**Product:** a retaining disc for the reel shaft of a taping machine

**Who needs it, and why**
- Operators of taping machines and strip winders use these discs in pairs to keep a reel or roll in line. The outer one comes off at every reel change.

**Must fit**
- Plain steel shaft, 25 mm h9, with no keyway or flat
- Reels of 178 to 381 mm and bare rolls, all with holes over 25 mm. The 178 mm reel is backed right to its edge.
- Clear space per disc: 225 mm diameter, 45 mm along the shaft

**Use**
- Locks anywhere along the shaft, with at most one small tool from the machine's kit
- No loose parts at a change, and nothing standing out to catch tape or sleeves at 200 rpm
- Windings 55 to 70 mm from the shaft's axis stay visible
- Ten changes a day for five years
- At most 225 g

**Loads**
- Reel side thrust of 100 N together with 5 N of tape pull
- Reel edge moves no more than 2 mm under that thrust
- Survives a firm hand when it is locked

**Surroundings**
- 10 to 40 °C; wiped with mild detergent
- Reel side smooth and flat within 0.5 mm
- 10^6 to 10^9 ohms from reel side to shaft (IEC 61340-5-1)

**Business**
- 10,000 discs a year
- Unit cost at most €4, with tooling spread over three years

**Maker**
- A mid-sized machine-parts firm with sheet-metal, machining, moulding and assembly shops and a toolroom. Outside suppliers cover castings, extrusions, pressings, rubber, springs, fasteners and finishing.

## Design

## What the reel asks of the disc

The largest reel sets the torque: 5 N × 0.19 m = 0.95 N m. At the shaft's 12.5 mm radius that is 76 N. Together with the 100 N side thrust, the grip must resist √(100² + 76²) = 126 N, if one disc takes it all.

Ten changes a day over 250 days and five years make 12,500 lockings, so the lock's thread matters as much as its strength.

The disc must be wider than 178 mm and narrower than 225 mm. I take 200 mm. A plain reel face stands against the reel, and the hub points away from it.

## Body and lock: what was weighed

| Choice | Option | Result at the brief's limits |
|---|---|---|
| Body | Bare aluminium | Conducts, so it falls far below 10^6 ohms |
| Body | Milled from dissipative plastic plate | A 200 × 200 × 40 mm blank is 1.6 litres, over 2 kg, for a part under 225 g; the €4 aim rules it out |
| Body | **Moulded in one piece** | Chosen: 10,000 a year at an estimated 45 s each is 125 press hours, so one cavity is enough |
| Lock | Slit hub with a cross screw | Lugs stand out of a turning hub, and the slit needs more tooling |
| Lock | Cam lever | Quick, but adds a lever, pivot and spring to the cost and stands out |
| Lock | Screw in a plastic thread | Simple, but the thread must outlast 12,500 lockings against a steel screw |
| Lock | **Sunk set screw in a metal thread** | Chosen: nothing stands out, and it stays in place when backed off one turn |

## Gripping a plain shaft with one screw

An M6 set screw takes a 3 mm hexagon key. About 25 N on a 60 mm key arm gives 1.5 N m, the setting torque. A firm hand may reach 3 N m. With a dry thread, the thrust is 1.5 / (0.2 × 0.006) = 1250 N as set and 2500 N at the firm hand.

The screw pushes the shaft into a vee of two lands, 120° to each side of it. If the shaft bore on the middle of the lands, each would take the screw's full thrust, three times the thrust in all. The shaft is slightly smaller than the bore, so it first touches the lands' edges, and the sum is about 2.6 times. With friction of 0.2 the disc holds 1250 × 2.6 × 0.2 = 650 N along the shaft, or 8 N m about it.

A large reel that leans on one side with 100 N rocks the hub with 100 N × 0.19 m = 19 N m. A screw near the hub's end, 6 mm from the end of the lands, would hold only 7.5 N m. So it stands at the middle of the lands, 19 mm from the reel face, where 1250 N × 18 mm holds 22.5 N m.

The screw's axis is 13.5 mm above the rim. A 60 mm key arm can swing through about 200° there, so a full turn takes two bites. Locked, the 8 mm screw lies about 1.3 mm below the hub's wall.

## A bore that leaves the mould and still fits

The moulded bore wall needs draft. At 0.5° it opens by 0.65 mm on diameter over 37 mm, which would leave the shaft held at one end only. So the wall is drafted, and the shaft runs on four low lands without draft, 25.2 mm across. Clearance on an h9 shaft is 0.20 to 0.25 mm.

The two vee lands are 4 mm wide; two guide lands of 1.5 mm steady the loose disc. All four are 36 mm long after the lead-in, which keeps loose tilt to about half a degree. That length is why the hub is 40 mm long, within the 45 mm allowed.

## A hub that is strong but not thick

A solid hub would have a wall of about 9 mm, which would sink and void. Twelve 5 mm holes core it from the reel face. Eleven are 36 mm deep; the one under the screw stops at about 11 mm, and a 4 mm hole from the hub's end, about 13 mm deep, cores the wall above the screw. Webs of 4 to 5.2 mm between them carry the lock's force and feed resin to the plate. The hole mouths are rounded so that a free reel can slide over them.

## Holding the thread in plastic

The screw's reaction pushes its thread outward. A brass insert with an 11 mm flange at its inner end therefore sits behind about 6 mm of hub wall. At 2500 N the shear round the flange is 2500 / (π × 11 × 6) = 12 MPa. A knurl stops it turning.

## A light plate the operator can see through

The rim and six spokes are 5.5 mm thick. Between them lie pockets 3 mm deep, with 2.5 mm floors. Each floor has a 32 mm window centred 64 mm from the axis, showing windings from 48 to 80 mm.

Pockets and windows remove about 55 cm³. Without them the disc would weigh 195 + 55 × 1.36 = 270 g, over the limit. A plain 2.5 mm plate would be light, but its bending stiffness is only (2.5 / 5.5)³ = 9% of a 5.5 mm one. One spoke also has a 4.5 mm blind hole.

## Pieces, materials and processes

| Piece | Material | Process | What it asks of the shape |
|---|---|---|---|
| Disc | PA6-GF30, static-dissipative carbon-black grade | Injection moulded round the insert | Draft of 3° on rim and pockets, 1.5° on the hub, 1° in the cored holes; rounded corners |
| Insert | Brass C360 | Turned, knurled, tapped and parted from bar; tumbled | Flat ends that shut off the melt |
| Set screw M6 × 8, ISO 4026 | Blackened steel | Bought | Standard length and socket |

ABS would be cheaper. Local stress at the screw's mouth is estimated at 32 MPa as set and 64 MPa at a firm hand, which leaves ABS too little margin.

The bore's core has a flat on which the insert sits, pressed there by a side pin. The core leaves through the reel face, so the flat leaves a shallow channel 8 mm wide along the bore. Resin enters through a diaphragm across the hub's end, which is drilled out afterwards. The lands stop 3 mm short of that end.

## Order of assembly

1. Turn, tap and tumble the insert.
2. Put it on the side pin, close the mould and mould the disc round it.
3. Drill out the gate, and cool the disc clamped on a flat plate.
4. Gauge bore, thread, flatness and resistance.
5. Run the screw in until it is sunk.

## Check against the brief

| Target | Verdict |
|---|---|
| 25 h9 shaft | Met as drawn: 0.20 to 0.25 mm clear; gauge the moulded bore |
| Backs a 178 mm reel; fits 225 × 45 mm | Met: 200 × 40 mm |
| At most 225 g | About 195 g as drawn; to be checked again with the steel ring and ribs, which have 30 g between them |
| Locks anywhere, one tool, no loose parts, nothing standing out | Met when locked, with the screw sunk. Backed off one turn, it stays in its thread and is about flush with the hub's wall |
| Windings visible at 55 to 70 mm | Met: 48 to 80 mm |
| 100 N thrust with 5 N tape pull | Not met when warm; the rest is to be tested. Freshly set, 650 N against 126 N. With half the thrust relaxed and friction of 0.12, 195 N. Also warmed from 10 to 40 °C, an estimated 125 N, which is no margin. A steel ring round the shaft, moulded in instead of the brass insert, must hold the screw's thread and back the shaft, so that the grip no longer hangs on resin; its section and cost are to be worked out. The model that follows has neither this ring nor the stiffer plate asked for below, and I won't release it without both |
| Reel edge within 2 mm | Not met for reels wider than the disc; estimate 1 mm with the thrust spread round the edge of a 178 mm reel, and more where a larger reel leans on one side: up to 5 mm at the disc's rim, and nearly twice that at the edge of a 381 mm reel. Spokes and rim need taller, narrower ribs, to be worked out for 100 N on one side; ring and ribs together may add 30 g. That push is 19 N m at the largest reel's edge. Freshly set, the screw holds 22.5 N m before the hub rocks, but with half its thrust relaxed only 11 N m, so this too waits for the steel ring. The key's swing over the ribs must be checked |
| Firm hand | Not met should a knit line form over the screw's mouth, otherwise to be tested; at 3 N m the estimate is 64 MPa over the screw's mouth, where the resin bears about 65 MPa across its fibres, and 50 MPa on the knit line under it, which bears 55 to 60 MPa. The hole above the screw may leave a second knit line over the mouth, where 64 MPa is more than it bears: it could crack at 3 × 55 / 64 = 2.6 N m. Both lines are to be tested. The mouth's edge may yield, so the steel ring must be sized to take 3 N m |
| 12,500 lockings | To be tested |
| Reel side smooth and flat within 0.5 mm | To be tested; the edges of rim, windows and cored holes are rounded, but warp from thick rim and thin floors is not calculated |
| 10^6 to 10^9 ohms | To be tested on moulded discs |
| 10 to 40 °C, mild detergent | Met for the resin: PA6-GF30 has a heat deflection temperature well over 100 °C and withstands mild detergent; the grip when warm falls short, as above |
| €4 | Not costed: resin, press time, steel ring, screw, assembly and tooling over 30,000 discs must be added up before release; served by one moulding, one cavity, no tapping after moulding and a standard screw |

The first three of these weak spots must go before release, with the steel ring and the ribs; the other three I accept as trade-offs:
- Creep and damp slacken the lock, so a disc that stays on its shaft for months is retightened at service.
- Just over 3 N m on the key (3 × 65 / 64) may crack the mouth, or 2.6 N m if a knit line forms over it, as long as resin carries the screw.
- A hand pushing 100 N on one spot of the rim bends it by an estimated 5 mm.
- The screw's flat point can mark a soft shaft.
- A disc whose insert has spun, or whose steel ring has come loose, is replaced whole.
- The long core pins in the mould need their own cooling.

design.py (build123d, millimetres) builds the pieces and their assembly, and ends with product, the parts list, where each made piece names the folder of its shop programs. Its other words: bodies: what moves as one, the first standing still; joins: how the copies of a body hold; joints: a tree, each at 0 in the pose drawn; order: each copy with the way it comes from, and how far; show: about six seconds of the product at work; stands: false if it is held, hung or bolted down; mounted: what a wall, door or bench holds; comes_out: pulls right out; spins: how it spins; part_of: the larger machine; carries: the load of its use; yearly: how many are made in a year; spec: the ratings, loads, sizes and flows of such a product.

FILE: design.py
"""Reel retaining disc 25 x 200 for the reel shaft of a taping machine."""
from math import cos, radians, tan

from build123d import *


# Plate: the hub points along +z; the reel face at z = 0 is plain
DISC_D = 200
DRAFT = 3  # for the finely grained front, which is drawn smooth
SLOPE = tan(radians(DRAFT))
EDGE_R = 0.8
SMALL_R = 0.5
SPOKES = 6
SPOKE_STEP = 360 / SPOKES
POCKET_D = 170
POCKET_INNER_D = 36  # under the hub
POCKET_ANGLE = 41
POCKET_DEPTH = 3
POCKET_CORNER_R = 5
POCKET_FLOOR_R = 1
FLOOR_Z = 2.5  # the wall under the pockets
DISC_T = FLOOR_Z + POCKET_DEPTH
WINDOW_D = 32
WINDOW_PCD = 128
PIN_HOLE_D = 4.5
PIN_HOLE_PCD = 144
PIN_HOLE_ANGLE = 2.5 * SPOKE_STEP  # from the screw
PIN_HOLE_DEPTH = 3.5

# Hub
HUB_D = 44
HUB_H = 40
HUB_DRAFT = 1.5
CORES = 12  # round holes from the back, against sink; the webs between them carry the lock and feed the plate
CORE_STEP = 360 / CORES
CORE_D = 5
CORE_PCD = 34.5
CORE_DRAFT = 1
CORE_CAP = 4  # over their ends
END_CORE_D = 4  # one more, from the hub's end, above the screw

# Bore, moulded to size: its wall has draft, and the shaft rides on four low parallel lands
SHAFT_D = 25  # plain reel shaft, ISO 286 h9
BORE_D = SHAFT_D + 0.2  # sliding fit between the lands
BORE_WALL_D = BORE_D + 0.2  # at the hub's end
BORE_DRAFT = 0.5
BORE_LEAD_IN = 1  # at the reel face
BORE_CHAMFER = 0.2
VEE_ANGLE = 120  # to each side of the screw, which presses the shaft onto these two lands and so sets the disc square
VEE_W = 4
GUIDE_ANGLE = 60  # the other two guide the disc while it is loose
GUIDE_W = 1.5
LAND_L = 37  # from the reel face to the gate
FLAT_W = 8  # a shallow channel along the bore, in whose floor the insert lies bare
FLAT_X = BORE_D / 2 + 0.5
MARK_R = 3.5  # the mould's mark, a ball-shaped dimple opposite the screw that strips off the core
MARK_Z = 6.5
MARK_DEPTH = 0.15

KEY_TORQUE = 3  # N m at most, a firm hand; it is set with 1.5
THREAD_D = 6  # M6 x 1, ISO 965 6H
THREAD_PITCH = 1
SCREW_Z = (BORE_LEAD_IN + LAND_L) / 2  # the middle of the lands, where it best keeps the hub from rocking
SCREW_L = 8  # set screw ISO 4026, sunk in the insert
SCREW_POINT = 0.6
SOCKET_AF = 3  # for a hexagon key ISO 2936
SOCKET_DEPTH = 3.1
TIP_CLEAR = 0.5  # from the bore when released
TIP_REACH = 1  # into the empty bore, as drawn
MOUTH_D = 7.5
INSERT_D = 8.5  # over its diamond knurl
INSERT_L = 7.5
COLLAR_L = 1.5  # the plain outer end, as wide as the mouth
GROOVE_D = 7.8
GROOVE_W = 1.5
FLANGE_D = 11  # at the inner end
FLANGE_T = 1.5
LOCK_AXIS = Plane((0, 0, SCREW_Z), x_dir=(0, 1, 0), z_dir=(1, 0, 0))
INSERT_PLACE = LOCK_AXIS.offset(FLAT_X + INSERT_L).location
SCREW_PLACE = LOCK_AXIS.offset(BORE_D / 2 - TIP_REACH + SCREW_L).location

SCREW_ANGLE = 82
POSE = Pos(0, 0, DISC_D / 2) * Rot(90, 0, 0) * Rot(0, 0, SCREW_ANGLE)


def pocket_outline():
    """A front pocket, symmetric about +x; its narrow end runs in under the hub."""
    half_width = POCKET_D * tan(radians(POCKET_ANGLE / 2))
    with BuildSketch() as outline:
        Polygon((0, 0), (POCKET_D, -half_width), (POCKET_D, half_width), align=None)
        Circle(POCKET_D / 2, mode=Mode.INTERSECT)
        Circle(POCKET_INNER_D / 2, mode=Mode.SUBTRACT)
        corners = outline.vertices().sort_by(Axis.Y)
        fillet([corners[0], corners[-1]], POCKET_CORNER_R)
    return outline.sketch


def recess(outline, depth, taper, floor_r=SMALL_R):
    """The room of a drafted recess with a rounded floor, from its mouth at z = 0."""
    with BuildPart() as room:
        extrude(outline, depth, dir=(0, 0, 1))
        draft(room.faces().sort_by(Axis.Z)[1:-1], Plane.XY, taper)
        fillet(room.edges().group_by(Axis.Z)[-1], floor_r)
    return room.part


def bore_room():
    """The room of the bore. The channel's floor has draft up to the insert's seat."""
    slope = tan(radians(BORE_DRAFT))
    wall_r, lead_r = BORE_WALL_D / 2, BORE_D / 2 + BORE_LEAD_IN
    seat_z = SCREW_Z - FLAT_W
    with BuildPart() as room:
        with BuildSketch(Plane.XZ):
            Polygon((0, 0), (wall_r + LAND_L * slope, 0), (wall_r, LAND_L), (wall_r, HUB_H - BORE_CHAMFER),
                    (wall_r + BORE_CHAMFER, HUB_H), (0, HUB_H), align=None)
        revolve()

        # Lands
        with BuildSketch():
            for angle, width in (VEE_ANGLE, VEE_W), (GUIDE_ANGLE, GUIDE_W):
                with PolarLocations(wall_r, 2, -angle, 2 * angle, endpoint=True):
                    Rectangle(width, width)
            Circle(BORE_D / 2, mode=Mode.SUBTRACT)
        extrude(amount=LAND_L, mode=Mode.SUBTRACT)

        # Channel, lead-in and mark
        with BuildSketch(Plane.XZ):
            Polygon((0, 0), (FLAT_X + seat_z * slope, 0), (FLAT_X, seat_z), (FLAT_X, LAND_L), (0, LAND_L), align=None)
        extrude(amount=FLAT_W / 2, both=True)
        Cone(lead_r, 0, lead_r, align=None)
        with Locations((MARK_R - MARK_DEPTH - wall_r - (LAND_L - MARK_Z) * slope, 0, MARK_Z)):
            Sphere(MARK_R)
    return room.part


def make_disc():
    pocket = recess(pocket_outline(), POCKET_DEPTH, DRAFT, POCKET_FLOOR_R)
    pin_hole = recess(Circle(PIN_HOLE_D / 2), PIN_HOLE_DEPTH, DRAFT)
    long_core = recess(Circle(CORE_D / 2), HUB_H - CORE_CAP, CORE_DRAFT)
    short_core = recess(Circle(CORE_D / 2), SCREW_Z - INSERT_D / 2 - CORE_CAP, CORE_DRAFT)
    end_core = recess(Circle(END_CORE_D / 2), HUB_H - SCREW_Z - INSERT_D / 2 - CORE_CAP, CORE_DRAFT)
    bore = bore_room()
    with BuildPart() as disc:
        # Plate with its pockets and windows
        with BuildSketch():
            Circle(DISC_D / 2)
        extrude(amount=DISC_T, taper=DRAFT)
        with Locations((0, 0, DISC_T)), PolarLocations(0, SPOKES):
            add(pocket, rotation=(180, 0, 0), mode=Mode.SUBTRACT)
        fillet(disc.edges().group_by(Axis.Z)[-1], EDGE_R)
        with PolarLocations(WINDOW_PCD / 2, SPOKES):
            Cone(WINDOW_D / 2, WINDOW_D / 2 + FLOOR_Z * SLOPE, FLOOR_Z, align=None, mode=Mode.SUBTRACT)
        window_edges = disc.edges(Select.LAST).filter_by(GeomType.CIRCLE)
        fillet(window_edges + disc.faces().sort_by(Axis.Z)[0].outer_wire().edges(), SMALL_R)

        # Hub
        with BuildSketch(Plane.XY.offset(FLOOR_Z)):
            Circle(HUB_D / 2)
        extrude(amount=HUB_H - FLOOR_Z, taper=HUB_DRAFT)
        hub_wall = disc.faces().filter_by(GeomType.CONE).sort_by(Axis.Z)[-1]
        fillet(hub_wall.edges().filter_by_position(Axis.Z, 0, DISC_T + EDGE_R), EDGE_R)
        fillet(disc.edges().group_by(Axis.Z)[-1], EDGE_R)

        # Cored holes, rounded where a free reel slides over them; the short one lies under the insert
        with PolarLocations(CORE_PCD / 2, CORES - 1, CORE_STEP, 360 - CORE_STEP):
            add(long_core, mode=Mode.SUBTRACT)
        fillet(disc.edges(Select.LAST).group_by(Axis.Z)[0], SMALL_R)
        with Locations((CORE_PCD / 2, 0)):
            add(short_core, mode=Mode.SUBTRACT)
        fillet(disc.edges(Select.LAST).group_by(Axis.Z)[0], SMALL_R)

        # Above the insert the hub is cored from its end
        with Locations((CORE_PCD / 2, 0, HUB_H)):
            add(end_core, rotation=(180, 0, 0), mode=Mode.SUBTRACT)

        # Blind hole in one spoke
        with Locations((0, 0, DISC_T)), PolarLocations(PIN_HOLE_PCD / 2, 1, PIN_HOLE_ANGLE):
            add(pin_hole, rotation=(180, 0, 0), mode=Mode.SUBTRACT)

        # Bore for the shaft
        add(bore, mode=Mode.SUBTRACT)

        # The screw's mouth, and the room of the moulded-in insert
        with BuildSketch(LOCK_AXIS):
            Circle(MOUTH_D / 2)
        extrude(amount=HUB_D / 2, mode=Mode.SUBTRACT)
        add(INSERT_PLACE * make_insert(), mode=Mode.SUBTRACT)
    return disc.part


def make_insert():
    """Its flange bears the screw's thrust from behind the hub's wall; its knurl keeps it from turning. The outer face is z = 0."""
    knurl_l = INSERT_L - FLANGE_T - GROOVE_W - COLLAR_L
    with BuildPart() as insert:
        with BuildSketch(Plane.XY.offset(-INSERT_L)):
            Circle(FLANGE_D / 2)
        extrude(amount=FLANGE_T)
        for diameter, length in (GROOVE_D, GROOVE_W), (INSERT_D, knurl_l), (MOUTH_D, COLLAR_L):
            with BuildSketch(insert.faces().sort_by(Axis.Z)[-1]):
                Circle(diameter / 2)
            extrude(amount=length)
        Hole(THREAD_D / 2)
    return insert.part


def make_set_screw():
    with BuildPart() as screw:
        with BuildSketch():
            Circle(THREAD_D / 2)
        extrude(amount=-SCREW_L)
        chamfer(screw.edges().sort_by(Axis.Z)[0], SCREW_POINT)
        with BuildSketch():
            RegularPolygon(SOCKET_AF / 2, 6, major_radius=False)
        extrude(amount=-SOCKET_DEPTH, mode=Mode.SUBTRACT)
    return screw.part


if __name__ == "__main__":
    assembly = Compound(children=[
        POSE * make_disc(),  # Disc-1
        POSE * INSERT_PLACE * make_insert(),  # Insert-1
        POSE * SCREW_PLACE * make_set_screw(),  # Set screw-1
    ])

shaft_axis = Axis.Z.located(POSE)
screw_axis = Axis.Z.located(POSE * SCREW_PLACE)
degrees_per_mm = 360 / THREAD_PITCH
play = (BORE_D - SHAFT_D) / 2
screw_out = round((BORE_D / 2 - TIP_REACH - FLAT_X - INSERT_L) * degrees_per_mm)
screw_released = -(TIP_REACH + TIP_CLEAR) * degrees_per_mm
screw_locked = round((play - play / cos(radians(VEE_ANGLE)) - TIP_REACH) * degrees_per_mm)  # the shaft lies in the vee
screw_thrust = round(KEY_TORQUE * 1000 / (0.2 * THREAD_D))  # N, with a dry thread

product = {
    "name": "Reel retaining disc 25 x 200",
    "yearly": 10000,
    "part_of": "taping machine",
    "stands": False,
    "mounted": ["Disc-1"],  # clamped anywhere along the machine's shaft, which is not drawn
    "pieces": {
        # The resin is the static-dissipative, carbon-black grade of PA6-GF30, which drains to the shaft
        "Disc": {"folder": "disc", "material": "PA6-GF30", "finish": "#30333c plastic"},
        "Insert": {"folder": "insert", "material": "brass C360", "finish": "brass"},
        "Set screw": {"bought": f"ISO4026 M{THREAD_D}x{SCREW_L}", "finish": "blackened steel"},
    },
    "bodies": {"disc": ["Disc-1", "Insert-1"], "screw": ["Set screw-1"]},
    "joins": [["Disc-1", "Insert-1", "overmould"]],
    "joints": [
        # The shaft stops the screw at screw_locked; without a shaft it can run on past 0
        {"name": "lock", "type": "screw", "on": "disc", "moves": "screw", "pitch": THREAD_PITCH,
         "at": screw_axis.position, "axis": -screw_axis.direction, "comes_out": True,
         "range": [screw_out, 0]},
    ],
    # Locked, it turns with the shaft; released, it also slides along it and off its end
    "spins": {"axis": shaft_axis.direction, "at": shaft_axis.position},
    "order": [
        {"put": ["Insert-1"]},
        # The disc is moulded round the insert, not pushed onto it
        {"put": ["Disc-1"], "from": -screw_axis.direction, "travel": 2 * INSERT_L},
        {"put": ["Set screw-1"], "from": screw_axis.direction, "travel": 2 * INSERT_L},
    ],
    "show": [
        {"move": {"lock": screw_out * 0.6}, "seconds": 1},
        {"move": {"lock": screw_locked}, "seconds": 1.5},
        {"move": {"spin": 360}, "seconds": 3, "steady": True},
        {"move": {"lock": screw_released}, "seconds": 0.5},
    ],
    "carries": [{"on": ["Disc-1"], "newtons": 100, "way": shaft_axis.direction}],  # the reel's side thrust
    "spec": {
        "size": [DISC_D, HUB_H, DISC_D], "grams": 195, "rpm": 200, "range_c": [10, 40],
        "ohms_to_shaft": [1e6, 1e9],  # from the reel face, IEC 61340-5-1
        "mates": [
            ["Disc-1", f"bore for plain shaft {SHAFT_D} h9", shaft_axis.position, -shaft_axis.direction],
            ["Disc-1", f"flat stop face {DISC_D}", shaft_axis.position, -shaft_axis.direction],
        ],
        "loads": [
            {"joint": "lock", "newton_metres": KEY_TORQUE},
            {"on": "Insert-1", "newtons": screw_thrust, "way": screw_axis.direction},
        ],
    },
}
